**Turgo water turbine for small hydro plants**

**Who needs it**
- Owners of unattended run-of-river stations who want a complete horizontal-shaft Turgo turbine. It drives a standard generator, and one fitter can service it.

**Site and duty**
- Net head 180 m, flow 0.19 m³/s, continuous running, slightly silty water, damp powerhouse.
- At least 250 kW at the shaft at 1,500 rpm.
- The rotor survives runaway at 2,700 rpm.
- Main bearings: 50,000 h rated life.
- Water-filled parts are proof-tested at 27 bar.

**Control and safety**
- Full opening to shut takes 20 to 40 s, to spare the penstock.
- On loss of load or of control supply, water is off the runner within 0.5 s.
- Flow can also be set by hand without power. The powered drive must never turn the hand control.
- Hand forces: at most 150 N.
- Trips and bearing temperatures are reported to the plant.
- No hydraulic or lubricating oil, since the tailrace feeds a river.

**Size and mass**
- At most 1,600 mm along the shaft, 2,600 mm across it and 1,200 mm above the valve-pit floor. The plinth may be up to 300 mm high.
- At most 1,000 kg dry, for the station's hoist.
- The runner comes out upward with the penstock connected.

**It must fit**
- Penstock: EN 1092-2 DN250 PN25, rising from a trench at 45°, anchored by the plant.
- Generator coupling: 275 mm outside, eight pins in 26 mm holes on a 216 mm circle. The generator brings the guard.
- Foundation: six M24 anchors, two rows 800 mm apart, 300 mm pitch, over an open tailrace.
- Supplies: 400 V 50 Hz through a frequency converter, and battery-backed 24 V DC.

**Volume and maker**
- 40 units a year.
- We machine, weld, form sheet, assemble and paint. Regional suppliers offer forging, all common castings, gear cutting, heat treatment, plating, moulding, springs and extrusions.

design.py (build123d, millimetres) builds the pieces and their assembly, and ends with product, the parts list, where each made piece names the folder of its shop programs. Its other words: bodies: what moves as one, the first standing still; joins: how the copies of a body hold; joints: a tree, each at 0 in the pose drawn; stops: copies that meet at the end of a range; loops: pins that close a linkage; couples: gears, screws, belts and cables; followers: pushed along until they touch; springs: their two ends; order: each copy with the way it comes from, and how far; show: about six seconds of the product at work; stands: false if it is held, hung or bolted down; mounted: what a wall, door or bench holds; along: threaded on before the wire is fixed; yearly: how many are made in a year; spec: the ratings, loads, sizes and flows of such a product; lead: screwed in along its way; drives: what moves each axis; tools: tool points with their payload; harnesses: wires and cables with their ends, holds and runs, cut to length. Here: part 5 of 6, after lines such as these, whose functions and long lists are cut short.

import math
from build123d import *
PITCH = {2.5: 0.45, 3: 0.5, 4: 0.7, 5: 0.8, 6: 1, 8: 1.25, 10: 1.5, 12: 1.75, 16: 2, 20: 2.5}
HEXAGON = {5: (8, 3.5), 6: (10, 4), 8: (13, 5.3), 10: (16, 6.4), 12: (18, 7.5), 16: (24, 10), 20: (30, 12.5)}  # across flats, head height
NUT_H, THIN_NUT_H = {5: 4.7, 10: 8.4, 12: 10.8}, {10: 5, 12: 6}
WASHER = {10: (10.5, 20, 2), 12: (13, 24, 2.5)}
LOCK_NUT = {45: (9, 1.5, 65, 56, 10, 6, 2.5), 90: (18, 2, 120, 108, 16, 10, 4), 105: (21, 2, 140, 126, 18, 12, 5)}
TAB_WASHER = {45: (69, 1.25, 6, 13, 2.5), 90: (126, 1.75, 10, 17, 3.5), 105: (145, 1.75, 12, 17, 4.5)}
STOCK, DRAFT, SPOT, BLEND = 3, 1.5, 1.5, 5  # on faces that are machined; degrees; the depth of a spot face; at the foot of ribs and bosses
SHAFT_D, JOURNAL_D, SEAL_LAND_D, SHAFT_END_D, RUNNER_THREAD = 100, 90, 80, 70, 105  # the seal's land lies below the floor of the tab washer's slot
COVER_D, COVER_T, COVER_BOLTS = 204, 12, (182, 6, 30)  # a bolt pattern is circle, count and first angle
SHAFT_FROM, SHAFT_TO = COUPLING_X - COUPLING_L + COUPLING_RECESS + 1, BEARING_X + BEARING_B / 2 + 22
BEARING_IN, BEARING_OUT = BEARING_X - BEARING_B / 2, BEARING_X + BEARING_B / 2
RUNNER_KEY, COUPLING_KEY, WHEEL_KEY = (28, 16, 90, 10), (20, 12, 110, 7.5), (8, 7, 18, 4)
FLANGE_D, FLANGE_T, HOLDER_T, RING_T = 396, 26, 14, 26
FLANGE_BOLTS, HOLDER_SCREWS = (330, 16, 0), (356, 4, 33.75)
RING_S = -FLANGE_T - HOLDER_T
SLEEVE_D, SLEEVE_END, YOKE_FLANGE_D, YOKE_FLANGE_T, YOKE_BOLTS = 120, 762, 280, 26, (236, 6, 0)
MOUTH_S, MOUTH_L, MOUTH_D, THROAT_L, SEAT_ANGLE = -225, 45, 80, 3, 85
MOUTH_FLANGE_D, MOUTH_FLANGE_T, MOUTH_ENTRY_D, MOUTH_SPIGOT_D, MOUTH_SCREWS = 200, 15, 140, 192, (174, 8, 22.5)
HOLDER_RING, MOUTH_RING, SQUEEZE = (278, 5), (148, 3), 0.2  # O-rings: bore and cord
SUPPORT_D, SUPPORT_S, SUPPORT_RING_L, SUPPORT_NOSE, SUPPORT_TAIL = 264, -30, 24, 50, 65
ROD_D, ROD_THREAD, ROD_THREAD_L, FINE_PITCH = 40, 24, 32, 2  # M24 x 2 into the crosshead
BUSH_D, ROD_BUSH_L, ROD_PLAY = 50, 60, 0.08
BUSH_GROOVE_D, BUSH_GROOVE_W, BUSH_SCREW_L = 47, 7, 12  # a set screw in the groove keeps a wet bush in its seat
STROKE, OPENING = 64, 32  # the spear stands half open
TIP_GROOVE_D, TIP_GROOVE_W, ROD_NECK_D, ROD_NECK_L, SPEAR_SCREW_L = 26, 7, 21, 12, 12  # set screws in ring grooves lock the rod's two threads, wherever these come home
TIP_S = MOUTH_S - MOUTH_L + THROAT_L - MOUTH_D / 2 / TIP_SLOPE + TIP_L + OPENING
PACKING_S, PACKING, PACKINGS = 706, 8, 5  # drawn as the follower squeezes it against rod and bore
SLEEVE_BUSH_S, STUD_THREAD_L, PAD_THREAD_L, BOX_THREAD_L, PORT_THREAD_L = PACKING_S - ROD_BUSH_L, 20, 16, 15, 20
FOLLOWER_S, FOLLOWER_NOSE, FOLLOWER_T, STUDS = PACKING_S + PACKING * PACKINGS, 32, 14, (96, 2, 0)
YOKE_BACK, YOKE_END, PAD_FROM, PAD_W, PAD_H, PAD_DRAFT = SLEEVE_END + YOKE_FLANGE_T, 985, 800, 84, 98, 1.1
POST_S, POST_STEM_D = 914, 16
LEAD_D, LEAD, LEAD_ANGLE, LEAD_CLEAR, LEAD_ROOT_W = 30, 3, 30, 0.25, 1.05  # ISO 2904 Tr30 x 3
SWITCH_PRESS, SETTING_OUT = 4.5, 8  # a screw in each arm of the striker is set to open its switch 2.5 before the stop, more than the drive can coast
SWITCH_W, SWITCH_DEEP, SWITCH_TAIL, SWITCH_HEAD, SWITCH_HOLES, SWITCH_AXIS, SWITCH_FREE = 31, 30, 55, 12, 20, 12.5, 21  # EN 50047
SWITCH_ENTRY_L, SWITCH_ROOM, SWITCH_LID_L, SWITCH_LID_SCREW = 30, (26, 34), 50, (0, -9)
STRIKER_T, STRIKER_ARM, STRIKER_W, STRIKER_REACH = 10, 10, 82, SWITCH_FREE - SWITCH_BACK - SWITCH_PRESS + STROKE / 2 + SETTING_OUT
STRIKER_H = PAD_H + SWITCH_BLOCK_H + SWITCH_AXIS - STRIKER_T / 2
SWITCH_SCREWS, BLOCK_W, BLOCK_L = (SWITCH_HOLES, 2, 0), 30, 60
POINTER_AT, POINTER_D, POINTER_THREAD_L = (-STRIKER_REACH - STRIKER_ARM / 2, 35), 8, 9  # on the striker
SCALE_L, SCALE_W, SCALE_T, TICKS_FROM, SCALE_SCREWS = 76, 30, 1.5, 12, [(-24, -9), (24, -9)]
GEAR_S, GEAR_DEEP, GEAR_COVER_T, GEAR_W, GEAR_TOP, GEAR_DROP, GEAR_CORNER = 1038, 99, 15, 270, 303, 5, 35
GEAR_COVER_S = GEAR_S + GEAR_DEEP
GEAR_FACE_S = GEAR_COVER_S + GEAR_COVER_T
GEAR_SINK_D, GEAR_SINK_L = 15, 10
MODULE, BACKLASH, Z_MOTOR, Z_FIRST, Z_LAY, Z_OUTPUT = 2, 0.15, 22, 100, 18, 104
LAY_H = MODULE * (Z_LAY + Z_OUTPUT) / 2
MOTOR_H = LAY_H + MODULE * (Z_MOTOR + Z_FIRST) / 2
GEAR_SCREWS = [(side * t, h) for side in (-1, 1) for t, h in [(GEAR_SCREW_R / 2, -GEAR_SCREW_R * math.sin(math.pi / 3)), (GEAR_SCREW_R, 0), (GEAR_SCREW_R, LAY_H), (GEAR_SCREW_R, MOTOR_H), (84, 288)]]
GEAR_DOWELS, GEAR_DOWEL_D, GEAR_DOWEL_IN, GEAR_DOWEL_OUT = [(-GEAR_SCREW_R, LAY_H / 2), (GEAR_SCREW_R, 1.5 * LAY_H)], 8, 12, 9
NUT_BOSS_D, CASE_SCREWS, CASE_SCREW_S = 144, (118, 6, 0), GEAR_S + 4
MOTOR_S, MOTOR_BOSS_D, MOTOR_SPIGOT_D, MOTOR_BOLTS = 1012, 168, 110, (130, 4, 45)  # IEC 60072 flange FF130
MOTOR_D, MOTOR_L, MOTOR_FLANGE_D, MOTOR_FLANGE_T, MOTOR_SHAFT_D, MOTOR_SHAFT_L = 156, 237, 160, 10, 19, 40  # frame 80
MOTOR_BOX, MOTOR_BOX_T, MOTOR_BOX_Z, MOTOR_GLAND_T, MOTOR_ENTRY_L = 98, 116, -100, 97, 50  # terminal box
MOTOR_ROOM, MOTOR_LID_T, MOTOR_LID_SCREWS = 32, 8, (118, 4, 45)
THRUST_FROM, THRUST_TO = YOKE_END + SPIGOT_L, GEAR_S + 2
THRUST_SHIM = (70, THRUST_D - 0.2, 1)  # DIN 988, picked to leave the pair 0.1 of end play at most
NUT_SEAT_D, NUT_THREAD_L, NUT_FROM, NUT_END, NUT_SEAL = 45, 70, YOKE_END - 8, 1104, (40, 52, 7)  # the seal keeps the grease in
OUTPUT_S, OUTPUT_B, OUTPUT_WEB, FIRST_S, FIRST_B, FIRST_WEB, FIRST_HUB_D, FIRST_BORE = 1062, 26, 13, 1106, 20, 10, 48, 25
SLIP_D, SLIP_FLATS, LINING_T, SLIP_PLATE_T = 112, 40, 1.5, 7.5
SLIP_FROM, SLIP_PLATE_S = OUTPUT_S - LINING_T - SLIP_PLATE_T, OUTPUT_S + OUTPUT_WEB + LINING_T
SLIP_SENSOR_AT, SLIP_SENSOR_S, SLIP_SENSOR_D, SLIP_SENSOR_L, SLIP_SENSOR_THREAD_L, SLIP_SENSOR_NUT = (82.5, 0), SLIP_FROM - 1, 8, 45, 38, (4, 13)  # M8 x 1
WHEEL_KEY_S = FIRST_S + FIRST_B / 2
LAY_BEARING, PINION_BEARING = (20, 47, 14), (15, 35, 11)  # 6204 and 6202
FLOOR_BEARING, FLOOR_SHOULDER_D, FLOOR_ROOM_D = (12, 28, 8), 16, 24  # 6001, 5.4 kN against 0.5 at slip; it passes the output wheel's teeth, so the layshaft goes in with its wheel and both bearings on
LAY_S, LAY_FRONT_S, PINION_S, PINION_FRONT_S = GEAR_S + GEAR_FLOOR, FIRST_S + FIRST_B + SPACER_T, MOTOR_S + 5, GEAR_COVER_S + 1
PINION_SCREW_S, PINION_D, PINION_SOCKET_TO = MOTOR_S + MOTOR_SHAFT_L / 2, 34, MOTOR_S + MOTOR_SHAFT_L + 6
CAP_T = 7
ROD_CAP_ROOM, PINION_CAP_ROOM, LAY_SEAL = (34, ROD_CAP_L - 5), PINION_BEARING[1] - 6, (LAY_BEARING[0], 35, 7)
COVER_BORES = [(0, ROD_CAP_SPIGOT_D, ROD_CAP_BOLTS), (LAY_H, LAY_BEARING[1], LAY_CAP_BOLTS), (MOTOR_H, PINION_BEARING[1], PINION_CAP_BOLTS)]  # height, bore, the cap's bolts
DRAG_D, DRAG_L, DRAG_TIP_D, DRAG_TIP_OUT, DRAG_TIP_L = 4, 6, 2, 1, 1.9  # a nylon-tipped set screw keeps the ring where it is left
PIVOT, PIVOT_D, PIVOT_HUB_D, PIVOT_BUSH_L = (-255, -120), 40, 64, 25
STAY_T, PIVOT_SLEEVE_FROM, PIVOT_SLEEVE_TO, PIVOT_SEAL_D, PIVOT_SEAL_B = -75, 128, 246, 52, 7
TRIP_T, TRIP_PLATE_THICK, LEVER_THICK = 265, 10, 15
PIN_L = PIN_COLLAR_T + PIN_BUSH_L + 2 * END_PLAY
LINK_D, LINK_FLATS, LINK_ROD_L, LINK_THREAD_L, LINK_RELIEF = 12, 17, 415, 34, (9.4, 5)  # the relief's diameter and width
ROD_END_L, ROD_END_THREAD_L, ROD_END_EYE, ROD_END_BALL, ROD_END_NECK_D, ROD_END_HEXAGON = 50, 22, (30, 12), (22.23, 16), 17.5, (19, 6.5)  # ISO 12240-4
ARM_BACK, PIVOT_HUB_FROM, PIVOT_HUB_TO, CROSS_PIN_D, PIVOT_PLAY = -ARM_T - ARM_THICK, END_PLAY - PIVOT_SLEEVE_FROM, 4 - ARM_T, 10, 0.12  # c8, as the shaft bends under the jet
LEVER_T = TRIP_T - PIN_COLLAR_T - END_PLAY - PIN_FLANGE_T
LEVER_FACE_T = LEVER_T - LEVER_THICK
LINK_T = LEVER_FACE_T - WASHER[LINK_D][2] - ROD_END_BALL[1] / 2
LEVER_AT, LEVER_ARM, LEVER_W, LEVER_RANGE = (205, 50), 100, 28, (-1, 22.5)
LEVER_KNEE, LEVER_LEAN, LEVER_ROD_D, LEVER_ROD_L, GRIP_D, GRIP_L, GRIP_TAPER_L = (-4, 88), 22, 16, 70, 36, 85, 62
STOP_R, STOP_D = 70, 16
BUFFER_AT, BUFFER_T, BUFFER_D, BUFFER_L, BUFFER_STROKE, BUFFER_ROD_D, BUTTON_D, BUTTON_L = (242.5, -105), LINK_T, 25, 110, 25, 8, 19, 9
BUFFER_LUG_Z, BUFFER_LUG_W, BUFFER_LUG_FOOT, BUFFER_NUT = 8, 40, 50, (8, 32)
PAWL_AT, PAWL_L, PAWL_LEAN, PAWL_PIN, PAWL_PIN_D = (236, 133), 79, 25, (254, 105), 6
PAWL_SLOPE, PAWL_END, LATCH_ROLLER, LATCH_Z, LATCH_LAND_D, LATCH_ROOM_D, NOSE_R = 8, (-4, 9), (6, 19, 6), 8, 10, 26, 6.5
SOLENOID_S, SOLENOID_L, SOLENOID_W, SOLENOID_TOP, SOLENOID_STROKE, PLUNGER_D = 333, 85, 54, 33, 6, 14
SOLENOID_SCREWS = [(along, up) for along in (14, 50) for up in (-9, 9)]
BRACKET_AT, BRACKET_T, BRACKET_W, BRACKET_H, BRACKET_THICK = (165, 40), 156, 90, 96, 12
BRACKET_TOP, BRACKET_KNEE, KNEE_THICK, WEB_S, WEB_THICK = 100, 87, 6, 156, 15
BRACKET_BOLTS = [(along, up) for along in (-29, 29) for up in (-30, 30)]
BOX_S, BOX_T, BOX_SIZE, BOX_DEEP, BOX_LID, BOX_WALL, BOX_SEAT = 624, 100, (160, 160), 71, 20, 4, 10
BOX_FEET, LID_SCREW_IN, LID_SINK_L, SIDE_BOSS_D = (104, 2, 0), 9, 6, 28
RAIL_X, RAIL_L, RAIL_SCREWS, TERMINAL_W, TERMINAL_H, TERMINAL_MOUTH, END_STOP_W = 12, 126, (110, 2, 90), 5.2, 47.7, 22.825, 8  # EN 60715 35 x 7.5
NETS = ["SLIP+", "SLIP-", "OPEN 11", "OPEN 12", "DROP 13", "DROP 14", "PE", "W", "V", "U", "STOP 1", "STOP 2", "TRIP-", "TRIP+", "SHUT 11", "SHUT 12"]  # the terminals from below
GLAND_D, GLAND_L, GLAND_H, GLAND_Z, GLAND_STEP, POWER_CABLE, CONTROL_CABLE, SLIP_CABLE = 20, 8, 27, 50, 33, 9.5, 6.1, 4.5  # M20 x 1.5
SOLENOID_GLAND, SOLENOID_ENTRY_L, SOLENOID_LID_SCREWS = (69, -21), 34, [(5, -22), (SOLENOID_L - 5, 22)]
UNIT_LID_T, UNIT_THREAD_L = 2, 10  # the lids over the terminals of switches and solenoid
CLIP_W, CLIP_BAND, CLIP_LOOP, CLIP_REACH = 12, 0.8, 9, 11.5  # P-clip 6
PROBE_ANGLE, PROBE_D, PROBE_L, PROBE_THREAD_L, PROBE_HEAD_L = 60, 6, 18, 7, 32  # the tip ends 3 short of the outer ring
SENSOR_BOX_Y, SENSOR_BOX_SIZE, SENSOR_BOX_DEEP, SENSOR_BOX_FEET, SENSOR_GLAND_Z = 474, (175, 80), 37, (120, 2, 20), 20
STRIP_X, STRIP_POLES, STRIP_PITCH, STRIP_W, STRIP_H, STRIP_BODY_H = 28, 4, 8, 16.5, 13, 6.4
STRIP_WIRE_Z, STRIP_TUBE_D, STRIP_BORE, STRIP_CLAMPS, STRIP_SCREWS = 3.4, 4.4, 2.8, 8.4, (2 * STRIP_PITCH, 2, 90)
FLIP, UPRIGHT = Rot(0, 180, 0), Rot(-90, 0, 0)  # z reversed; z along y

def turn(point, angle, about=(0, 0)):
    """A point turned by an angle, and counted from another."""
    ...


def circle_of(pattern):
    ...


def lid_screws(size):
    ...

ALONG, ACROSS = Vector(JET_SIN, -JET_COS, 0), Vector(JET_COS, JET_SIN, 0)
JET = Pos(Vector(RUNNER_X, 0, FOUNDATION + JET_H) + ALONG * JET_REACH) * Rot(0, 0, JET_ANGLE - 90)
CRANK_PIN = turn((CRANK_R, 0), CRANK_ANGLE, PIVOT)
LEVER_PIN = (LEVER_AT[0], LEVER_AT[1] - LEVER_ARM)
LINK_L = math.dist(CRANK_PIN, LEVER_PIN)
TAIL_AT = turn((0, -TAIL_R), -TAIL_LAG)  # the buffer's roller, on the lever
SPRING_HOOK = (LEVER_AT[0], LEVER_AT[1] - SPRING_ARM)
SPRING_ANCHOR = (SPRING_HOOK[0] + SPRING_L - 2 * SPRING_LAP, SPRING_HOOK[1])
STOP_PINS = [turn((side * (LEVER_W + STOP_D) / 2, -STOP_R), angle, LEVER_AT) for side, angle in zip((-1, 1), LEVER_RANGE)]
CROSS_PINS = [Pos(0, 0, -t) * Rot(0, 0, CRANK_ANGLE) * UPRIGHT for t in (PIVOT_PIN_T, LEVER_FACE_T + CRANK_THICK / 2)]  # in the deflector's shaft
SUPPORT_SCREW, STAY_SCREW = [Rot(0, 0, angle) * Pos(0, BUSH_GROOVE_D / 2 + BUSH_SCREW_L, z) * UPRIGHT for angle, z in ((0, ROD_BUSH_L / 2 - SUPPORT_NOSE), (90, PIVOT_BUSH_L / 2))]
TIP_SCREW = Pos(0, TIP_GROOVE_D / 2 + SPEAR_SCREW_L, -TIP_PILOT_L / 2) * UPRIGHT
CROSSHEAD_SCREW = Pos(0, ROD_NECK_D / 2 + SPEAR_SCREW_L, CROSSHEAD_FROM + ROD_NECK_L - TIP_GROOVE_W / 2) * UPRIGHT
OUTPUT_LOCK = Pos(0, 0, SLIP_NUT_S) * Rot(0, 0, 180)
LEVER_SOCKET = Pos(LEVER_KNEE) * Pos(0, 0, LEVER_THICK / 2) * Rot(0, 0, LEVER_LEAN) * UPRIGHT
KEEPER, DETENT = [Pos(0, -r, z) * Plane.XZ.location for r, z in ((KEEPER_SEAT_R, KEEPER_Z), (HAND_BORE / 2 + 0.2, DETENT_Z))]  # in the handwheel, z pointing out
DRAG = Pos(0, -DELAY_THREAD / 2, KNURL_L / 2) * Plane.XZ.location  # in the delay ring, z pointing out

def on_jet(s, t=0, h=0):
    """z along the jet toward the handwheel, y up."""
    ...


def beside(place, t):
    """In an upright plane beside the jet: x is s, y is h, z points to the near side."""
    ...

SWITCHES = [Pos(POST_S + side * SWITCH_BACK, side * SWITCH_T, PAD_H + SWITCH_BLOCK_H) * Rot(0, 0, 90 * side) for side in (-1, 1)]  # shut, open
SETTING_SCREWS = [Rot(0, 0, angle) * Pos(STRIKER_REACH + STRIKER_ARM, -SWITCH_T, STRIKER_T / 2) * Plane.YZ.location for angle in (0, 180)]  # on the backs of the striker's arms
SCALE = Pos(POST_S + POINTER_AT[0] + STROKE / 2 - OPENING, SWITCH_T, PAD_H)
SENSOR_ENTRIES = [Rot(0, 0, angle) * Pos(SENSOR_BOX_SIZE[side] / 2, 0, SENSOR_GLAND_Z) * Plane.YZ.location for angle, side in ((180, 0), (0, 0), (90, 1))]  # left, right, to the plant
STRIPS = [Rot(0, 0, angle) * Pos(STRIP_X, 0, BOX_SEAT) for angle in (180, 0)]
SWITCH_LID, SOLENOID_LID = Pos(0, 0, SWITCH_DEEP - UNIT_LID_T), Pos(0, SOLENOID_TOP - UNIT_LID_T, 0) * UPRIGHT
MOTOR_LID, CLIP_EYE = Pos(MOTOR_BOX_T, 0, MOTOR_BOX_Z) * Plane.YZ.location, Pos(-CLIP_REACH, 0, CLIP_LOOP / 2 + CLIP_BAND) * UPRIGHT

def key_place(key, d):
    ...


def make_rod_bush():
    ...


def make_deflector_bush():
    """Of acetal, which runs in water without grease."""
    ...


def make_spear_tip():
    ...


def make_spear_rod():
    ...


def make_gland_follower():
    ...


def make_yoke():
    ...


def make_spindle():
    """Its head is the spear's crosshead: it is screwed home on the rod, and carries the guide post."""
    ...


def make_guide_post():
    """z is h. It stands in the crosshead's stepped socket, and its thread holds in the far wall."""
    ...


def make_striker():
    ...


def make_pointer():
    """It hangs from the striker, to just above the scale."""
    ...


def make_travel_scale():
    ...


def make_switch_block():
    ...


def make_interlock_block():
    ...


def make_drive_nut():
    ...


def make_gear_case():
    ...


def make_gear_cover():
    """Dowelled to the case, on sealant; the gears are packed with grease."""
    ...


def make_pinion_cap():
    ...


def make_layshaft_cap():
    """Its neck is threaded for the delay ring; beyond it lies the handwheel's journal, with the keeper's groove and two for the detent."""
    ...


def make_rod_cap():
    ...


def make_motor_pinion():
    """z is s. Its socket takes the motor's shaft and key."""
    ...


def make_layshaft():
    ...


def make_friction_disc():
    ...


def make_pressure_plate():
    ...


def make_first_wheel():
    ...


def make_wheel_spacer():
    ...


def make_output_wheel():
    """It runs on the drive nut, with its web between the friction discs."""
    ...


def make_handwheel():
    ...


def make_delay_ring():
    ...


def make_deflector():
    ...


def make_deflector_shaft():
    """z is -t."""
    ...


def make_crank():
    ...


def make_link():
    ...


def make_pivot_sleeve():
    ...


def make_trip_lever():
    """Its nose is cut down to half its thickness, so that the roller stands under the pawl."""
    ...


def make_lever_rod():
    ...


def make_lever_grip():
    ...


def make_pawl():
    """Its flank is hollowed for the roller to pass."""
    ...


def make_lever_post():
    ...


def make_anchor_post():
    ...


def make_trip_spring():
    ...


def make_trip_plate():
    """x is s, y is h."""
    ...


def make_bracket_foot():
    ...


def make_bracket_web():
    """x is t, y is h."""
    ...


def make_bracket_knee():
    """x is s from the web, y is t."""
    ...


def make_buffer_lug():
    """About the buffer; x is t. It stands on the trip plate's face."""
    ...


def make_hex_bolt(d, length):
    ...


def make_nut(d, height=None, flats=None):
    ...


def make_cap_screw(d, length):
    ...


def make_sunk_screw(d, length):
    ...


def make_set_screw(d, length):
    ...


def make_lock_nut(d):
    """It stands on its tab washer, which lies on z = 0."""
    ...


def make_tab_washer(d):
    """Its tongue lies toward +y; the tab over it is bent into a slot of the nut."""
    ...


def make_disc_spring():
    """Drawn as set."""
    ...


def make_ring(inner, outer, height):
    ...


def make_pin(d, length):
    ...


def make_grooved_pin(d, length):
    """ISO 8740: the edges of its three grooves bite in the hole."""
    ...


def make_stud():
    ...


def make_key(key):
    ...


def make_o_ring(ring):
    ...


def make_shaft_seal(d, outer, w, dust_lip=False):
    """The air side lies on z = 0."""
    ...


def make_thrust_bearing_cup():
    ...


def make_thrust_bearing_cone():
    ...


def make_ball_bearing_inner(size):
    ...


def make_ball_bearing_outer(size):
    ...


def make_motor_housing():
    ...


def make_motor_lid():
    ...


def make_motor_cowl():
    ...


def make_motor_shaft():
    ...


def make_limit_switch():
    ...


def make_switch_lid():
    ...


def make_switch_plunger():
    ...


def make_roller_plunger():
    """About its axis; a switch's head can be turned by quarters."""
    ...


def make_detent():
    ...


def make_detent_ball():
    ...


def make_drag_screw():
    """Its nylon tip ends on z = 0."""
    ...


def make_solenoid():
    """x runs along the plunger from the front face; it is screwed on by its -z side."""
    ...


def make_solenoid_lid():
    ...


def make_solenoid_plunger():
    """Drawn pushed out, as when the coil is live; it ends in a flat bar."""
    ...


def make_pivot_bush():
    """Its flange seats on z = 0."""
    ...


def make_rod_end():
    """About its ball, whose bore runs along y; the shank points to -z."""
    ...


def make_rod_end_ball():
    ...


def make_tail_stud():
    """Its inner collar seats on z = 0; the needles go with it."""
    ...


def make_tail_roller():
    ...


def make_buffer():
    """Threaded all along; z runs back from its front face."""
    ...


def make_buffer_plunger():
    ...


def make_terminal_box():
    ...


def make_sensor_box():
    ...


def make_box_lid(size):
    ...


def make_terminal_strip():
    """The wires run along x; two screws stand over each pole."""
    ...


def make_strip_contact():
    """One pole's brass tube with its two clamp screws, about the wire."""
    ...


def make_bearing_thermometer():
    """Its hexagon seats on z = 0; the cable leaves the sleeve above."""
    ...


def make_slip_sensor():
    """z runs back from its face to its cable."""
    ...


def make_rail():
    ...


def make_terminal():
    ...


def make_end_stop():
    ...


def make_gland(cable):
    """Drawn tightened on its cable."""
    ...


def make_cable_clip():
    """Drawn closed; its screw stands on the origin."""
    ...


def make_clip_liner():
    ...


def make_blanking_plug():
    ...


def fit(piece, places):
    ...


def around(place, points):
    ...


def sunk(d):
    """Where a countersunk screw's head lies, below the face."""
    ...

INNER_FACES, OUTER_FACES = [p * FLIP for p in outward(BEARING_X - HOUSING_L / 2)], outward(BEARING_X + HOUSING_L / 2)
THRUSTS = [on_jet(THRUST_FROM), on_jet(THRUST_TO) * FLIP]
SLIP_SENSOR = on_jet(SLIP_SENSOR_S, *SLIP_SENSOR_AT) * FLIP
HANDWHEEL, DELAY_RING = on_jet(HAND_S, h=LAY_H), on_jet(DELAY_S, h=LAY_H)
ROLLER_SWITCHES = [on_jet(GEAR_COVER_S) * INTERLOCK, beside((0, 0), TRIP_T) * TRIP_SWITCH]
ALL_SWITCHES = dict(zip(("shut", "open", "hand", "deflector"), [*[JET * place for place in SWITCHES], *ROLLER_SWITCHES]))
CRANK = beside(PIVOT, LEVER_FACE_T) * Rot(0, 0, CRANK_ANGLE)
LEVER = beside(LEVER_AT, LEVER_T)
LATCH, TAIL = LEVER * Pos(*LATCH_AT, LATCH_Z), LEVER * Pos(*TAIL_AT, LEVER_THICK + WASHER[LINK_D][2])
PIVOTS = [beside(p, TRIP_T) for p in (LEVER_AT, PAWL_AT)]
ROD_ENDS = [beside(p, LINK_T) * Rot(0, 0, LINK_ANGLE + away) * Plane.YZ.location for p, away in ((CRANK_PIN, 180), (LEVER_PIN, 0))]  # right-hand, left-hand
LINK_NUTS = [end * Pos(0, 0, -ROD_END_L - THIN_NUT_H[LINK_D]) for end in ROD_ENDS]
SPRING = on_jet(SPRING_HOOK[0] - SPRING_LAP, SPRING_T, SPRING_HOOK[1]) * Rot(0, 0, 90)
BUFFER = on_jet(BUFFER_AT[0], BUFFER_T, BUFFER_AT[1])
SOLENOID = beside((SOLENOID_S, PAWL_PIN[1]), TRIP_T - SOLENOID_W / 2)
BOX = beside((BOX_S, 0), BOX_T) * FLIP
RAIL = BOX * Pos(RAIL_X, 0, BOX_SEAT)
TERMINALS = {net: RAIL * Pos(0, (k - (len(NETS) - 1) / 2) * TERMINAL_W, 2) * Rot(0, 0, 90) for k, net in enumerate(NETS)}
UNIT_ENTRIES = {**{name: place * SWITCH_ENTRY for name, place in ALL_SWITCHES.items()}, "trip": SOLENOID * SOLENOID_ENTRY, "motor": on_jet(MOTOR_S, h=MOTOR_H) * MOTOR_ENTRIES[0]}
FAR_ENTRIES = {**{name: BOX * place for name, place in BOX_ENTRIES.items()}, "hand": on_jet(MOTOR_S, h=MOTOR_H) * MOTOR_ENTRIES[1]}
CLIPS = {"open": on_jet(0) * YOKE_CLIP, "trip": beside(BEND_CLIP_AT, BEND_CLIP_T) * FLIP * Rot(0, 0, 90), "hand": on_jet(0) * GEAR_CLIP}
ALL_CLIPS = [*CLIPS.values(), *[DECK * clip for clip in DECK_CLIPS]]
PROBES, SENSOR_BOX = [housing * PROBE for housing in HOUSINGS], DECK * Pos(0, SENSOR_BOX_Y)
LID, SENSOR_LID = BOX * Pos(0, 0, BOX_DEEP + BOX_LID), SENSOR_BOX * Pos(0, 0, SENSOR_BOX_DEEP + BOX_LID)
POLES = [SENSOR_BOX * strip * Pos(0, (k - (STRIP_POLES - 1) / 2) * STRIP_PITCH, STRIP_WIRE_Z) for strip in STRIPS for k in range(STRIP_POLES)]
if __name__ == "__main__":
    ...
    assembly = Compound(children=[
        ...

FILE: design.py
        *fit(make_rod_bush(), [on_jet(SUPPORT_S - SUPPORT_NOSE), on_jet(SLEEVE_BUSH_S)]),  # Rod bush
        on_jet((0.5 - SQUEEZE) * HOLDER_RING[1] - FLANGE_T) * make_o_ring(HOLDER_RING),  # Holder O-ring-1
        on_jet((0.5 - SQUEEZE) * MOUTH_RING[1] + MOUTH_S) * make_o_ring(MOUTH_RING),  # Mouth O-ring-1
        *fit(make_hex_bolt(20, 65), around(on_jet(0), circle_of(FLANGE_BOLTS))),  # Flange bolt
        *fit(make_sunk_screw(16, 30), [p * FLIP * sunk(16) for p in around(on_jet(RING_S), circle_of(HOLDER_SCREWS))]),  # Holder screw
        *fit(make_cap_screw(10, 30), around(on_jet(MOUTH_S - MOUTH_FLANGE_T) * FLIP, circle_of(MOUTH_SCREWS))),  # Mouth screw
        on_jet(0) * make_spear_rod(),  # Spear rod-1
        on_jet(TIP_S) * make_spear_tip(),  # Spear tip-1
        *fit(make_set_screw(6, SPEAR_SCREW_L), [on_jet(TIP_S) * TIP_SCREW, on_jet(0) * CROSSHEAD_SCREW]),  # Spear screw
        *fit(make_ring(ROD_D - ROD_PLAY, ROD_D + 2 * PACKING, PACKING), [on_jet(PACKING_S + k * PACKING) for k in range(PACKINGS)]),  # Packing ring
        on_jet(FOLLOWER_S) * make_gland_follower(),  # Gland follower-1
        *fit(make_stud(), around(on_jet(SLEEVE_END + 47), circle_of(STUDS))),  # Gland stud
        *fit(make_nut(12), around(on_jet(FOLLOWER_S + FOLLOWER_NOSE + FOLLOWER_T), circle_of(STUDS))),  # Gland nut

        on_jet(0) * make_yoke(),  # Yoke-1
        *fit(make_hex_bolt(12, 50), around(on_jet(YOKE_BACK), circle_of(YOKE_BOLTS))),  # Yoke bolt
        on_jet(0) * make_spindle(),  # Spindle-1
        JET * Pos(POST_S, 0, 0) * make_guide_post(),  # Guide post-1
        JET * Pos(POST_S, 0, STRIKER_H) * make_striker(),  # Striker-1
        JET * Pos(POST_S, 0, STRIKER_H + STRIKER_T) * make_nut(10),  # Striker nut-1
        JET * Pos(POST_S, 0, STRIKER_H) * Pos(POINTER_AT) * make_pointer(),  # Pointer-1
        *fit(make_hex_bolt(5, 20), [JET * Pos(POST_S, 0, STRIKER_H) * p * FLIP * Pos(0, 0, STRIKER_ARM + SETTING_OUT - HEXAGON[5][1]) for p in SETTING_SCREWS]),  # Setting screw
        *fit(make_nut(5), [JET * Pos(POST_S, 0, STRIKER_H) * p for p in SETTING_SCREWS]),  # Setting nut
        JET * SCALE * make_travel_scale(),  # Travel scale-1
        *fit(make_cap_screw(4, 8), around(JET * SCALE * Pos(0, 0, SCALE_T), SCALE_SCREWS)),  # Scale screw
        *fit(make_switch_block(), [JET * p for p in SWITCHES]),  # Switch block
        *fit(make_limit_switch(), [JET * p for p in SWITCHES]),  # Limit switch
        *fit(make_switch_plunger(), [JET * p for p in SWITCHES]),  # Switch plunger
        *fit(make_cap_screw(4, 60), [JET * p * Pos(x, y, SWITCH_DEEP) for p in SWITCHES for x, y in circle_of(SWITCH_SCREWS)]),  # Switch screw
        *fit(make_switch_lid(), [p * SWITCH_LID for p in ALL_SWITCHES.values()]),  # Switch lid
        *fit(make_cap_screw(3, 8), [p * Pos(*SWITCH_LID_SCREW, SWITCH_DEEP) for p in ALL_SWITCHES.values()]),  # Switch lid screw
        on_jet(0) * make_drive_nut(),  # Drive nut-1
        on_jet(YOKE_END - NUT_SEAL[2]) * make_shaft_seal(*NUT_SEAL),  # Nut seal-1
        *fit(make_thrust_bearing_cup(), THRUSTS),  # Thrust bearing cup
        *fit(make_thrust_bearing_cone(), THRUSTS),  # Thrust bearing cone
        on_jet(THRUST_TO) * make_ring(*THRUST_SHIM),  # Thrust shim-1
        on_jet(0) * make_gear_case(),  # Gear case-1
        *fit(make_cap_screw(8, 70), around(on_jet(CASE_SCREW_S), circle_of(CASE_SCREWS))),  # Case screw
        *fit(make_pressure_plate(), [on_jet(SLIP_FROM), on_jet(SLIP_PLATE_S)]),  # Pressure plate
        *fit(make_friction_disc(), [on_jet(OUTPUT_S - LINING_T), on_jet(OUTPUT_S + OUTPUT_WEB)]),  # Friction disc
        on_jet(OUTPUT_S) * make_output_wheel(),  # Output wheel-1
        on_jet(SLIP_PLATE_S + SLIP_PLATE_T) * make_disc_spring(),  # Disc spring-1
        on_jet(0) * OUTPUT_LOCK * make_tab_washer(NUT_SEAT_D),  # Output tab washer-1
        on_jet(0) * OUTPUT_LOCK * make_lock_nut(NUT_SEAT_D),  # Output lock nut-1
        SLIP_SENSOR * make_slip_sensor(),  # Slip sensor-1
        on_jet(GEAR_S + SPOT, *SLIP_SENSOR_AT) * FLIP * make_nut(SLIP_SENSOR_D, *SLIP_SENSOR_NUT),  # Slip sensor nut-1
        on_jet(0, h=LAY_H) * make_layshaft(),  # Layshaft-1
        on_jet(FIRST_S, h=LAY_H) * make_first_wheel(),  # First wheel-1
        on_jet(FIRST_S + FIRST_B, h=LAY_H) * make_wheel_spacer(),  # Wheel spacer-1
        on_jet(WHEEL_KEY_S, h=LAY_H) * key_place(WHEEL_KEY, FIRST_BORE) * make_key(WHEEL_KEY),  # Wheel key-1
        on_jet(LAY_FRONT_S, h=LAY_H) * make_ball_bearing_outer(LAY_BEARING),  # Layshaft bearing outer ring-1
        on_jet(LAY_FRONT_S, h=LAY_H) * make_ball_bearing_inner(LAY_BEARING),  # Layshaft bearing inner ring-1
        on_jet(LAY_S, h=LAY_H) * make_ball_bearing_outer(FLOOR_BEARING),  # Layshaft end bearing outer ring-1
        on_jet(LAY_S, h=LAY_H) * make_ball_bearing_inner(FLOOR_BEARING),  # Layshaft end bearing inner ring-1
        on_jet(0, h=MOTOR_H) * make_motor_pinion(),  # Motor pinion-1
        JET * Pos(PINION_SCREW_S, 0, MOTOR_H - MOTOR_SHAFT_D / 2 - 8) * FLIP * make_set_screw(6, 8),  # Pinion screw-1
        on_jet(PINION_FRONT_S, h=MOTOR_H) * make_ball_bearing_outer(PINION_BEARING),  # Pinion bearing outer ring-1
        on_jet(PINION_FRONT_S, h=MOTOR_H) * make_ball_bearing_inner(PINION_BEARING),  # Pinion bearing inner ring-1
        on_jet(GEAR_COVER_S) * make_gear_cover(),  # Gear cover-1
        *fit(make_pin(GEAR_DOWEL_D, 20), around(on_jet(GEAR_COVER_S - GEAR_DOWEL_IN), GEAR_DOWELS)),  # Gear dowel
        *fit(make_cap_screw(8, 20), around(on_jet(GEAR_FACE_S - GEAR_SINK_L), GEAR_SCREWS)),  # Gear cover screw
        on_jet(GEAR_FACE_S) * make_rod_cap(),  # Rod cap-1
        on_jet(GEAR_FACE_S, h=LAY_H) * make_layshaft_cap(),  # Layshaft cap-1
        on_jet(GEAR_FACE_S, h=MOTOR_H) * make_pinion_cap(),  # Pinion cap-1
        on_jet(GEAR_FACE_S + CAP_T, h=LAY_H) * FLIP * make_shaft_seal(*LAY_SEAL),  # Layshaft seal-1
        *fit(make_hex_bolt(6, 20), [p for h, _, bolts in COVER_BORES for p in around(on_jet(GEAR_FACE_S + CAP_T, h=h), circle_of(bolts))]),  # Cap bolt
        DELAY_RING * make_delay_ring(),  # Delay ring-1
        DELAY_RING * DRAG * make_drag_screw(),  # Drag screw-1
        DELAY_RING * DRAG * make_pin(DRAG_TIP_D, DRAG_TIP_L),  # Drag tip-1
        HANDWHEEL * make_handwheel(),  # Handwheel-1
        HANDWHEEL * KEEPER * make_cap_screw(6, 10),  # Keeper screw-1
        HANDWHEEL * DETENT * FLIP * make_detent(),  # Detent-1
        HANDWHEEL * DETENT * FLIP * make_detent_ball(),  # Detent ball-1
        ROLLER_SWITCHES[0] * make_interlock_block(),  # Interlock block-1
        *fit(make_limit_switch(), ROLLER_SWITCHES),  # Roller switch
        *fit(make_roller_plunger(), [p * Pos(0, 0, SWITCH_AXIS) * Rot(0, angle, 0) for p, angle in zip(ROLLER_SWITCHES, (90, 0))]),  # Roller plunger
        *fit(make_cap_screw(4, 70), around(ROLLER_SWITCHES[0] * Pos(0, 0, SWITCH_DEEP), circle_of(SWITCH_SCREWS))),  # Interlock screw
        on_jet(MOTOR_S, h=MOTOR_H) * make_motor_housing(),  # Motor housing-1
        on_jet(MOTOR_S, h=MOTOR_H) * make_motor_cowl(),  # Motor cowl-1
        on_jet(MOTOR_S, h=MOTOR_H) * make_motor_shaft(),  # Motor shaft-1
        on_jet(MOTOR_S, h=MOTOR_H) * MOTOR_LID * make_motor_lid(),  # Motor lid-1
        *fit(make_cap_screw(4, 16), around(on_jet(MOTOR_S, h=MOTOR_H) * MOTOR_LID * Pos(0, 0, MOTOR_LID_T), circle_of(MOTOR_LID_SCREWS))),  # Motor lid screw
        *fit(make_hex_bolt(8, 25), around(on_jet(MOTOR_S - MOTOR_FLANGE_T, h=MOTOR_H) * FLIP, circle_of(MOTOR_BOLTS))),  # Motor bolt

        beside(PIVOT, 0) * make_deflector(),  # Deflector-1
        beside(PIVOT, 0) * make_deflector_shaft(),  # Deflector shaft-1
        *fit(make_deflector_bush(), [beside(PIVOT, t) for t in (STAY_T, PIVOT_SLEEVE_FROM + PIVOT_BUSH_L, PIVOT_SLEEVE_TO - PIVOT_SEAL_B)]),  # Deflector bush
        *fit(make_set_screw(6, BUSH_SCREW_L), [on_jet(SUPPORT_S) * SUPPORT_SCREW, beside(PIVOT, STAY_T) * STAY_SCREW]),  # Bush screw
        beside(PIVOT, PIVOT_SLEEVE_TO) * make_shaft_seal(PIVOT_D, PIVOT_SEAL_D, PIVOT_SEAL_B),  # Deflector seal-1
        CRANK * make_crank(),  # Crank-1
        *fit(make_grooved_pin(CROSS_PIN_D, 60), [beside(PIVOT, 0) * p * Pos(0, 0, -30) for p in CROSS_PINS]),  # Cross pin
        ROD_ENDS[1] * Pos(0, 0, -LINK_L / 2) * make_link(),  # Link-1
        ROD_ENDS[0] * make_rod_end(),  # Rod end-1
        ROD_ENDS[0] * make_rod_end_ball(),  # Rod end ball-1
        LINK_NUTS[0] * make_nut(LINK_D, THIN_NUT_H[LINK_D]),  # Link nut-1
        ROD_ENDS[1] * make_rod_end(),  # Left rod end-1
        ROD_ENDS[1] * make_rod_end_ball(),  # Left rod end ball-1
        LINK_NUTS[1] * make_nut(LINK_D, THIN_NUT_H[LINK_D]),  # Left link nut-1
        *fit(make_ring(*WASHER[LINK_D]), [beside(p, LEVER_FACE_T) for p in (CRANK_PIN, LEVER_PIN, turn(TAIL_AT, 0, LEVER_AT))]),  # Link washer
        *fit(make_cap_screw(LINK_D, 35), [beside(p, LINK_T - ROD_END_BALL[1] / 2) for p in (CRANK_PIN, LEVER_PIN)]),  # Link screw
        beside(BRACKET_AT, BRACKET_T) * make_bracket_foot(),  # Bracket foot-1
        on_jet(WEB_S) * make_bracket_web(),  # Bracket web-1
        JET * Pos(WEB_S, 0, BRACKET_TOP) * make_bracket_knee(),  # Bracket knee-1
        beside((0, 0), TRIP_T) * make_trip_plate(),  # Trip plate-1
        *fit(make_hex_bolt(10, 25), around(beside(BRACKET_AT, BRACKET_T + BRACKET_THICK) * FLIP, BRACKET_BOLTS)),  # Bracket bolt
        LEVER * make_trip_lever(),  # Trip lever-1
        LEVER * LEVER_SOCKET * make_lever_rod(),  # Lever rod-1
        LEVER * LEVER_SOCKET * Pos(0, 0, LEVER_ROD_L) * make_lever_grip(),  # Lever grip-1
        LATCH * make_ball_bearing_outer(LATCH_ROLLER),  # Latch roller outer ring-1
        LATCH * make_ball_bearing_inner(LATCH_ROLLER),  # Latch roller inner ring-1
        LATCH * Pos(0, 0, LATCH_ROLLER[2]) * make_cap_screw(6, 12),  # Latch screw-1
        TAIL * make_tail_stud(),  # Tail stud-1
        TAIL * make_tail_roller(),  # Tail roller-1
        LEVER * Pos(TAIL_AT) * FLIP * make_nut(LINK_D, THIN_NUT_H[LINK_D]),  # Tail nut-1
        beside(PAWL_AT, LEVER_T) * make_pawl(),  # Pawl-1
        beside(PAWL_PIN, LEVER_T) * make_pin(PAWL_PIN_D, 35),  # Pawl pin-1
        *fit(make_pivot_bush(), [p * Pos(0, 0, TRIP_T - LEVER_T) * FLIP for p in PIVOTS]),  # Pivot bush
        *fit(make_pivot_sleeve(), PIVOTS),  # Pivot sleeve
        *fit(make_ring(*WASHER[10]), [p * Pos(0, 0, PIN_L) for p in PIVOTS]),  # Pivot washer
        *fit(make_cap_screw(10, 40), [p * Pos(0, 0, PIN_L + WASHER[10][2]) for p in PIVOTS]),  # Pivot screw
        *fit(make_pin(STOP_D, 28), [beside(p, TRIP_T + TRIP_PLATE_THICK) for p in STOP_PINS]),  # Stop pin
        *fit(make_nut(10, THIN_NUT_H[10]), [p * Pos(0, 0, -TRIP_PLATE_THICK) * FLIP for p in PIVOTS]),  # Pivot nut
        BUFFER * Pos(0, 0, BUFFER_LUG_Z) * make_buffer_lug(),  # Buffer lug-1
        BUFFER * make_buffer(),  # Buffer-1
        BUFFER * make_buffer_plunger(),  # Buffer plunger-1
        BUFFER * Pos(0, 0, BUFFER_LUG_Z + BRACKET_THICK) * make_nut(BUFFER_D, *BUFFER_NUT),  # Buffer nut-1
        beside(SPRING_HOOK, LEVER_FACE_T) * make_lever_post(),  # Lever post-1
        beside(SPRING_ANCHOR, TRIP_T) * make_anchor_post(),  # Anchor post-1

        SPRING * make_trip_spring(),  # Trip spring-1
        SOLENOID * make_solenoid(),  # Solenoid-1
        SOLENOID * make_solenoid_plunger(),  # Solenoid plunger-1
        *fit(make_cap_screw(5, 20), [SOLENOID * Pos(x, y, -SOLENOID_W / 2 - TRIP_PLATE_THICK) * FLIP for x, y in SOLENOID_SCREWS]),  # Solenoid screw
        SOLENOID * SOLENOID_LID * make_solenoid_lid(),  # Solenoid lid-1
        *fit(make_cap_screw(3, 8), around(SOLENOID * SOLENOID_LID * Pos(0, 0, UNIT_LID_T), SOLENOID_LID_SCREWS)),  # Solenoid lid screw
        *fit(make_cap_screw(4, 40), around(ROLLER_SWITCHES[1] * Pos(0, 0, SWITCH_DEEP), circle_of(SWITCH_SCREWS))),  # Trip switch screw

        BOX * make_terminal_box(),  # Terminal box-1
        *fit(make_cap_screw(6, 16), around(BOX * Pos(0, 0, BOX_WALL), circle_of(BOX_FEET))),  # Box screw
        RAIL * make_rail(),  # Terminal rail-1
        *fit(make_cap_screw(4, 8), around(RAIL * Pos(0, 0, 1), circle_of(RAIL_SCREWS))),  # Rail screw
        *fit(make_terminal(), [place for net, place in TERMINALS.items() if net != "PE"]),  # Terminal
        TERMINALS["PE"] * make_terminal(),  # Earth terminal-1
        *fit(make_end_stop(), [TERMINALS[net] * Pos(side * (TERMINAL_W + END_STOP_W) / 2, 0) for net, side in ((NETS[0], -1), (NETS[-1], 1))]),  # End stop
        *fit(make_gland(CONTROL_CABLE), [p for name in ("shut", "open", "trip", "deflector", "hand") for p in (UNIT_ENTRIES[name], FAR_ENTRIES[name])]),  # Control gland
        *fit(make_gland(POWER_CABLE), [UNIT_ENTRIES["motor"], FAR_ENTRIES["motor"]]),  # Power gland
        FAR_ENTRIES["slip"] * make_gland(SLIP_CABLE),  # Slip gland-1
        *fit(make_blanking_plug(), [FAR_ENTRIES["supply"], FAR_ENTRIES["control"], SENSOR_BOX * SENSOR_ENTRIES[2]]),  # Blanking plug
        *fit(make_cable_clip(), ALL_CLIPS),  # Cable clip
        *fit(make_clip_liner(), [p * CLIP_EYE * Pos(0, 0, -CLIP_W / 2 - 1) for p in ALL_CLIPS]),  # Clip liner
        *fit(make_cap_screw(5, 10), [p * Pos(0, 0, 2 * CLIP_BAND) for p in ALL_CLIPS]),  # Clip screw
        LID * FLIP * make_box_lid(BOX_SIZE),  # Box lid-1
        *fit(make_cap_screw(5, 25), [lid * Pos(x, y, -LID_SINK_L) for lid, size in ((LID, BOX_SIZE), (SENSOR_LID, SENSOR_BOX_SIZE)) for x, y in lid_screws(size)]),  # Lid screw

        *fit(make_bearing_thermometer(), PROBES),  # Bearing thermometer
        SENSOR_BOX * make_sensor_box(),  # Sensor box-1
        *fit(make_cap_screw(5, 12), around(SENSOR_BOX * Pos(0, 0, BOX_WALL), circle_of(SENSOR_BOX_FEET))),  # Sensor box screw
        *fit(make_terminal_strip(), [SENSOR_BOX * strip for strip in STRIPS]),  # Terminal strip
        *fit(make_strip_contact(), POLES),  # Strip contact
        *fit(make_cap_screw(2.5, 12), [SENSOR_BOX * strip * Pos(x, y, STRIP_BODY_H) for strip in STRIPS for x, y in circle_of(STRIP_SCREWS)]),  # Strip screw
        *fit(make_gland(CONTROL_CABLE), [SENSOR_BOX * place for place in SENSOR_ENTRIES[:2]]),  # Sensor gland
        SENSOR_LID * FLIP * make_box_lid(SENSOR_BOX_SIZE),  # Sensor box lid-1
    ])


# ---------------------------------------------------------------- product

HEAD_M, RPM, KILOWATTS, MOTOR_RPM = 180, 1500, 280, 1400
BAR, TORQUE = round(0.0981 * HEAD_M, 1), round(9549 * KILOWATTS / RPM, -1)
GEARING = Z_FIRST / Z_MOTOR * Z_OUTPUT / Z_LAY
SHUT, OPEN = -OPENING, STROKE - OPENING
HAND_TURN = -360 / LEAD * Z_OUTPUT / Z_LAY  # degrees of the handwheel, pushed in, for each mm of the spear
HAND_MEETS = SHUT * HAND_TURN % 90  # here it meets the square when the spear is shut
BLUE, GREY = "#1f8fd0 paint", "#aab0b4 paint"
# Bars of 42CrMo4 and 420 are bought quenched and tempered, to a yield of 750 and 600
S235, C45, ALLOY, CAST_STEEL, IRON, DUCTILE = "mild steel S235", "steel C45", "alloy steel 42CrMo4", "cast steel", "cast iron", "ductile iron"
STAINLESS, HARD_STAINLESS, BRONZE, BRASS = "stainless steel 304", "stainless steel 420", "phosphor bronze", "brass C360"
RIGHT, REAR, ABOVE = Vector(1, 0, 0), Vector(0, 1, 0), Vector(0, 0, 1)
MOTOR = "IEC induction motor 80 with FF130 flange, 0.55 kW, 1400 rpm, 230/400 V, 1.5 A, with a thermal protector in the winding"
MAIN_BEARING = "spherical roller bearing 22218, 90 x 160 x 40, 325 kN"
THRUST_BEARING = "taper roller bearing 30210, 50 x 90 x 21.75"
SWITCH = "limit switch EN 50047 form B, top plunger, 1 NC 1 NO, 240 V 3 A"
ROLLER_SWITCH = "limit switch EN 50047 form C, roller plunger, 1 NC 1 NO, 240 V 3 A"
TRIP_MAGNET = "box solenoid, pushing, with 20 N return spring, 24 V 18 W at 100% duty, holds 200 N, stroke 6"
BALL_PLUNGER = "ball plunger M8 x 16, slot, steel, 15 to 30 N"
NYLON_SCREW = "set screw with nylon tip M4 x 6, socket 2"
ROD_END = "female rod end M12, {}-hand, bore 12, 19 kN, stainless, PTFE-lined"
TRACK_ROLLER = "stud-type track roller KR30 PP, stainless, sealed, 30 x 14, M12 x 1.5, 8 kN"
SHOCK_ABSORBER = "industrial shock absorber with return spring, M25 x 1.5, stroke 25, 136 J"
STRIP = "terminal strip, cut to 4 poles, 2.5 mm2, 450 V, 24 A"
P_CLIP = "fastening clamp DIN 3016 6 x 12 with rubber profile, for M5"
TERMINAL_COPIES = {net: "Earth terminal-1" if net == "PE" else f"Terminal-{k + (k < NETS.index('PE'))}" for k, net in enumerate(NETS)}


def made(material, finish, *names):
    return {name: {"folder": name.lower().replace(" ", "_"), "material": material, "finish": finish} for name in names}


def bought(name, material, finish, grams, *threads):
    return {"bought": name, "material": material, "finish": finish, "grams": grams, **({"threads": list(threads)} if threads else {})}


def thread(male, d, pitch, start, end, place=Pos()):
    return {"male": male, "d": d, "pitch": pitch, "from": point(place * Pos(0, 0, start)), "to": point(place * Pos(0, 0, end))}


def lock_nut(nut, washer, d, nut_grams, washer_grams, material="steel"):
    (size, pitch, _, _, height, _, _), z = LOCK_NUT[d], TAB_WASHER[d][1]
    return {nut: bought(f"lock nut DIN 981 KM{size}, M{d} x {pitch}", material, material, nut_grams, thread(False, d, pitch, z, z + height)), washer: bought(f"tab washer DIN 5406 MB{size}", material, material, washer_grams)}


def rod_end(name, hand):
    shank = {**thread(False, LINK_D, PITCH[LINK_D], -ROD_END_L, ROD_END_THREAD_L - ROD_END_L), "hand": hand}
    return {name: bought(ROD_END.format(hand), "stainless steel", "stainless steel", 81, shank), f"{name} ball": bought(ROD_END.format(hand), "stainless steel 440C", "stainless steel", 26)}


def entry(place):
    return thread(False, GLAND_D, 1.5, 0, -GLAND_L, place)


def lid_threads(d, lid, screws):
    return [thread(False, d, PITCH[d], 0, -UNIT_THREAD_L, place) for place in around(lid, screws)]


def point(place):
    return [round(v, 3) for v in place.position]


def each(name, count, first=1):
    return [f"{name}-{k}" for k in range(first, count + 1)]


def the(*names):
    return [name if name[-1].isdigit() else f"{name}-1" for name in names]


def put(copies, *moves):
    """A step of the order; its moves lead from the place outward."""
    copies = [copies] if isinstance(copies, str) else copies
    step = {"put": copies if copies[0][0] == "@" else the(*copies)}
    if len(moves) == 1:
        return {**step, "from": list(moves[0].normalized()), "travel": round(moves[0].length)}
    return {**step, "path": [list(move) for move in moves]} if moves else step


def put_sideways(name, pattern, place, lift, first=1):
    """A circle of screws with little room overhead: some come in from each side."""
    return [put([f"{name}-{first + k}" for k, (x, _) in enumerate(circle_of(pattern)) if (x > 1) == (side > 0)], place.z_axis.direction * lift, place.x_axis.direction * side * pattern[0] * 1.5) for side in (-1, 1)]


def group(name, *steps):
    return {"group": name, "steps": list(steps)}


def joined(how, first, *others):
    return [[other, *the(first), how] for other in the(*others)]


def joint(name, kind, place, axis, on="frame", **more):
    return {"name": name, "type": kind, "on": on, "moves": name, "at": point(place), "axis": list(axis), **more}


def put_tab_washer(name, d, way, thread_l):
    """It passes the thinner shaft off centre, riding on its tongue, and drops into its slot at the thread."""
    return put(name, way * (thread_l + 0.2), ABOVE * TAB_WASHER[d][4] / 2, way * 260)


def bearing_steps(k, way, inner, cover):
    return [group(f"flinger {k}", put(f"Flinger-{k}"), put(f"Flinger O-ring-{k}", way * 40)), put(f"@flinger {k}", way * 400), put(f"Flinger screw-{k}", ABOVE * 250),
            group(f"inner cover {k}", put(inner), put(f"Inner seal-{k}", way * 40)), put(f"@inner cover {k}", way * 320),
            put([f"Main bearing inner ring-{k}", f"Main bearing outer ring-{k}"], way * 280), put_tab_washer(f"Bearing tab washer-{k}", JOURNAL_D, way, SHAFT_TO - BEARING_OUT), put(f"Bearing nut-{k}", way * 240), put(f"Bearing housing-{k}", way * 300),
            *put_sideways("Cover bolt", COVER_BOLTS, INNER_FACES[k - 1], 32, 6 * k - 5), put(cover, way * 240), put(each("Cover bolt", 6 * k + 12, 6 * k + 7), way * 240)]


def clip_steps(k):
    return [put([f"Cable clip-{k}", f"Clip liner-{k}"], ACROSS * 200), put(f"Clip screw-{k}", ALL_CLIPS[k - 1].z_axis.direction * 200)]


def screw_end(unit, inlet, depth):
    """A row of screw terminals behind a unit's cable entry."""
    return {"on": unit, "by": "screw", "at": point(inlet * Pos(0, 0, -depth)), "out": list(inlet.z_axis.direction), "row": list(inlet.x_axis.direction), "pitch": 8}


def holds_of(name, glands):
    """A cable's glands, "out" of its unit and "in" at its far end, and its clip."""
    grip = Pos(0, 0, GLAND_H - 5)
    holds = {"in": (glands[-1], FAR_ENTRIES[name] * grip)}
    if name in UNIT_ENTRIES:
        holds["out"] = glands[0], UNIT_ENTRIES[name] * grip
    if name in CLIPS:
        holds["clip"] = f"Clip liner-{list(CLIPS).index(name) + 1}", CLIPS[name] * CLIP_EYE
    return {hold: {"by": by, "at": point(place), "along": list(place.z_axis.direction)} for hold, (by, place) in holds.items()}


def led(*way):
    """A cable's way: lengths, places (s, t, h) and holds."""
    return [point(on_jet(*step)) if isinstance(step, tuple) else step for step in way]


def harness(name, unit, glands, d, mm2, cores, *way, comes_with=None):
    """A cable from a unit to the terminal box, where its cores, each with colour, amps and length, go on to their terminals; comes_with: the group in which the unit is wired on the bench."""
    end, holds = FAR_ENTRIES[name], holds_of(name, glands)
    back, depth = list(end.z_axis.direction), {"motor": MOTOR_ENTRY_L, "trip": SOLENOID_ENTRY_L}.get(name, SWITCH_ENTRY_L)
    if name in UNIT_ENTRIES:
        start, inside, after = screw_end(unit, UNIT_ENTRIES[name], depth), [depth + GLAND_H - 7, "out"], holds.get("clip", holds["out"])["by"]
    else:
        start, inside, after = {"on": unit, "by": "lead", "at": point(SLIP_SENSOR * Pos(0, 0, SLIP_SENSOR_L)), "out": list(-ALONG)}, [], unit
    if comes_with:
        start["after"], after = after, comes_with
    ends = {"unit": start, "strip": {"by": "strip", "at": point(end * Pos(0, 0, -GLAND_L - 2)), "along": back}}
    for net in cores:
        ends[net] = {"on": TERMINAL_COPIES[net], "by": "ferrule", "at": point(Pos(Vector(back) * TERMINAL_H / 2) * TERMINALS[net] * Pos(0, 0, TERMINAL_MOUTH)), "out": back}
    return {"name": f"{name.title()} cable", "after": after, "ends": ends, "holds": holds,
            "runs": [led("unit", *inside, *way, "in", GLAND_H + GLAND_L - 3, "strip"), *[["strip", tail, net] for net, (_, _, tail) in cores.items()]],
            "cables": [{"kind": f"{len(cores)}x{mm2} cable", "d": d, "from": "unit", "to": "strip", "cores": [[net, str(k), str(k), colour, amps] for k, (net, (colour, amps, _)) in enumerate(cores.items(), 1)]}],
            "wires": [[net, f"strip.{k}", f"{net}.1", f"{mm2} mm2 {colour}", amps] for k, (net, (colour, amps, _)) in enumerate(cores.items(), 1)]}


def interlock_harness(glands, *way):
    """The cable from the handwheel's switch to the motor's terminal board, where it lies in series with the thermal protector."""
    holds = holds_of("hand", glands)
    return {"name": "Interlock cable", "after": holds["clip"]["by"], "holds": holds,
            "ends": {"switch": screw_end("Roller switch-1", UNIT_ENTRIES["hand"], SWITCH_ENTRY_L), "motor": screw_end("Motor housing-1", FAR_ENTRIES["hand"], MOTOR_ENTRY_L)},
            "runs": [led("switch", SWITCH_ENTRY_L + GLAND_H - 7, "out", *way, "in", MOTOR_ENTRY_L + GLAND_H - 7, "motor")],
            "cables": [{"kind": "2x1 cable", "d": CONTROL_CABLE, "from": "switch", "to": "motor", "cores": [["STOP 3", "1", "1", "brown", 0.1], ["STOP 2", "2", "2", "white", 0.1]]}]}


def thermometer_harness(name, k):
    """The cable of the left (1) or right (2) thermometer, through three clips on the deck to its strip."""
    probe, inlet = PROBES[k - 1], SENSOR_BOX * SENSOR_ENTRIES[k - 1]
    back, first_clip, first_pole = list(inlet.z_axis.direction), len(CLIPS) + 3 * (k - 1), STRIP_POLES * (k - 1)
    cores = [(n, f"RT{k} {n}", colour, tail) for n, (colour, tail) in enumerate((("red", 41), ("red", 39), ("white", 39), ("white", 41)), 1)]
    ends = {"unit": {"on": f"Bearing thermometer-{k}", "by": "lead", "at": point(probe * Pos(0, 0, PROBE_HEAD_L)), "out": list(probe.z_axis.direction)},
            "strip": {"by": "strip", "at": point(inlet * Pos(0, 0, -GLAND_L - 2)), "along": back}}
    for n, net, _, _ in cores:
        ends[net] = {"on": f"Strip contact-{first_pole + n}", "by": "ferrule", "at": point(POLES[first_pole + n - 1] * Pos(STRIP_W / 2, 0)), "out": back}
    holds = {hold: (f"Clip liner-{n + 1}", ALL_CLIPS[n] * CLIP_EYE) for n, hold in enumerate(("foot", "side", "rear"), first_clip)}
    holds["in"] = f"Sensor gland-{k}", inlet * Pos(0, 0, GLAND_H - 5)
    return {"name": name, "after": holds["rear"][0], "ends": ends,
            "holds": {hold: {"by": by, "at": point(place), "along": list(place.z_axis.direction)} for hold, (by, place) in holds.items()},
            "runs": [["unit", 168, "foot", 134, "side", 138, "rear", 108, "in", GLAND_H + GLAND_L - 3, "strip"], *[["strip", tail, net] for _, net, _, tail in cores]],
            "cables": [{"kind": "4x0.5 screened cable", "d": CONTROL_CABLE, "from": "unit", "to": "strip", "cores": [[net, str(n), str(n), colour, 0.001] for n, net, colour, _ in cores]}],
            "wires": [[net, f"strip.{n}", f"{net}.1", f"0.5 mm2 {colour}", 0.001] for n, net, colour, _ in cores]}


product = {
    "name": "Turgo hydro turbine unit",
    "yearly": 40,
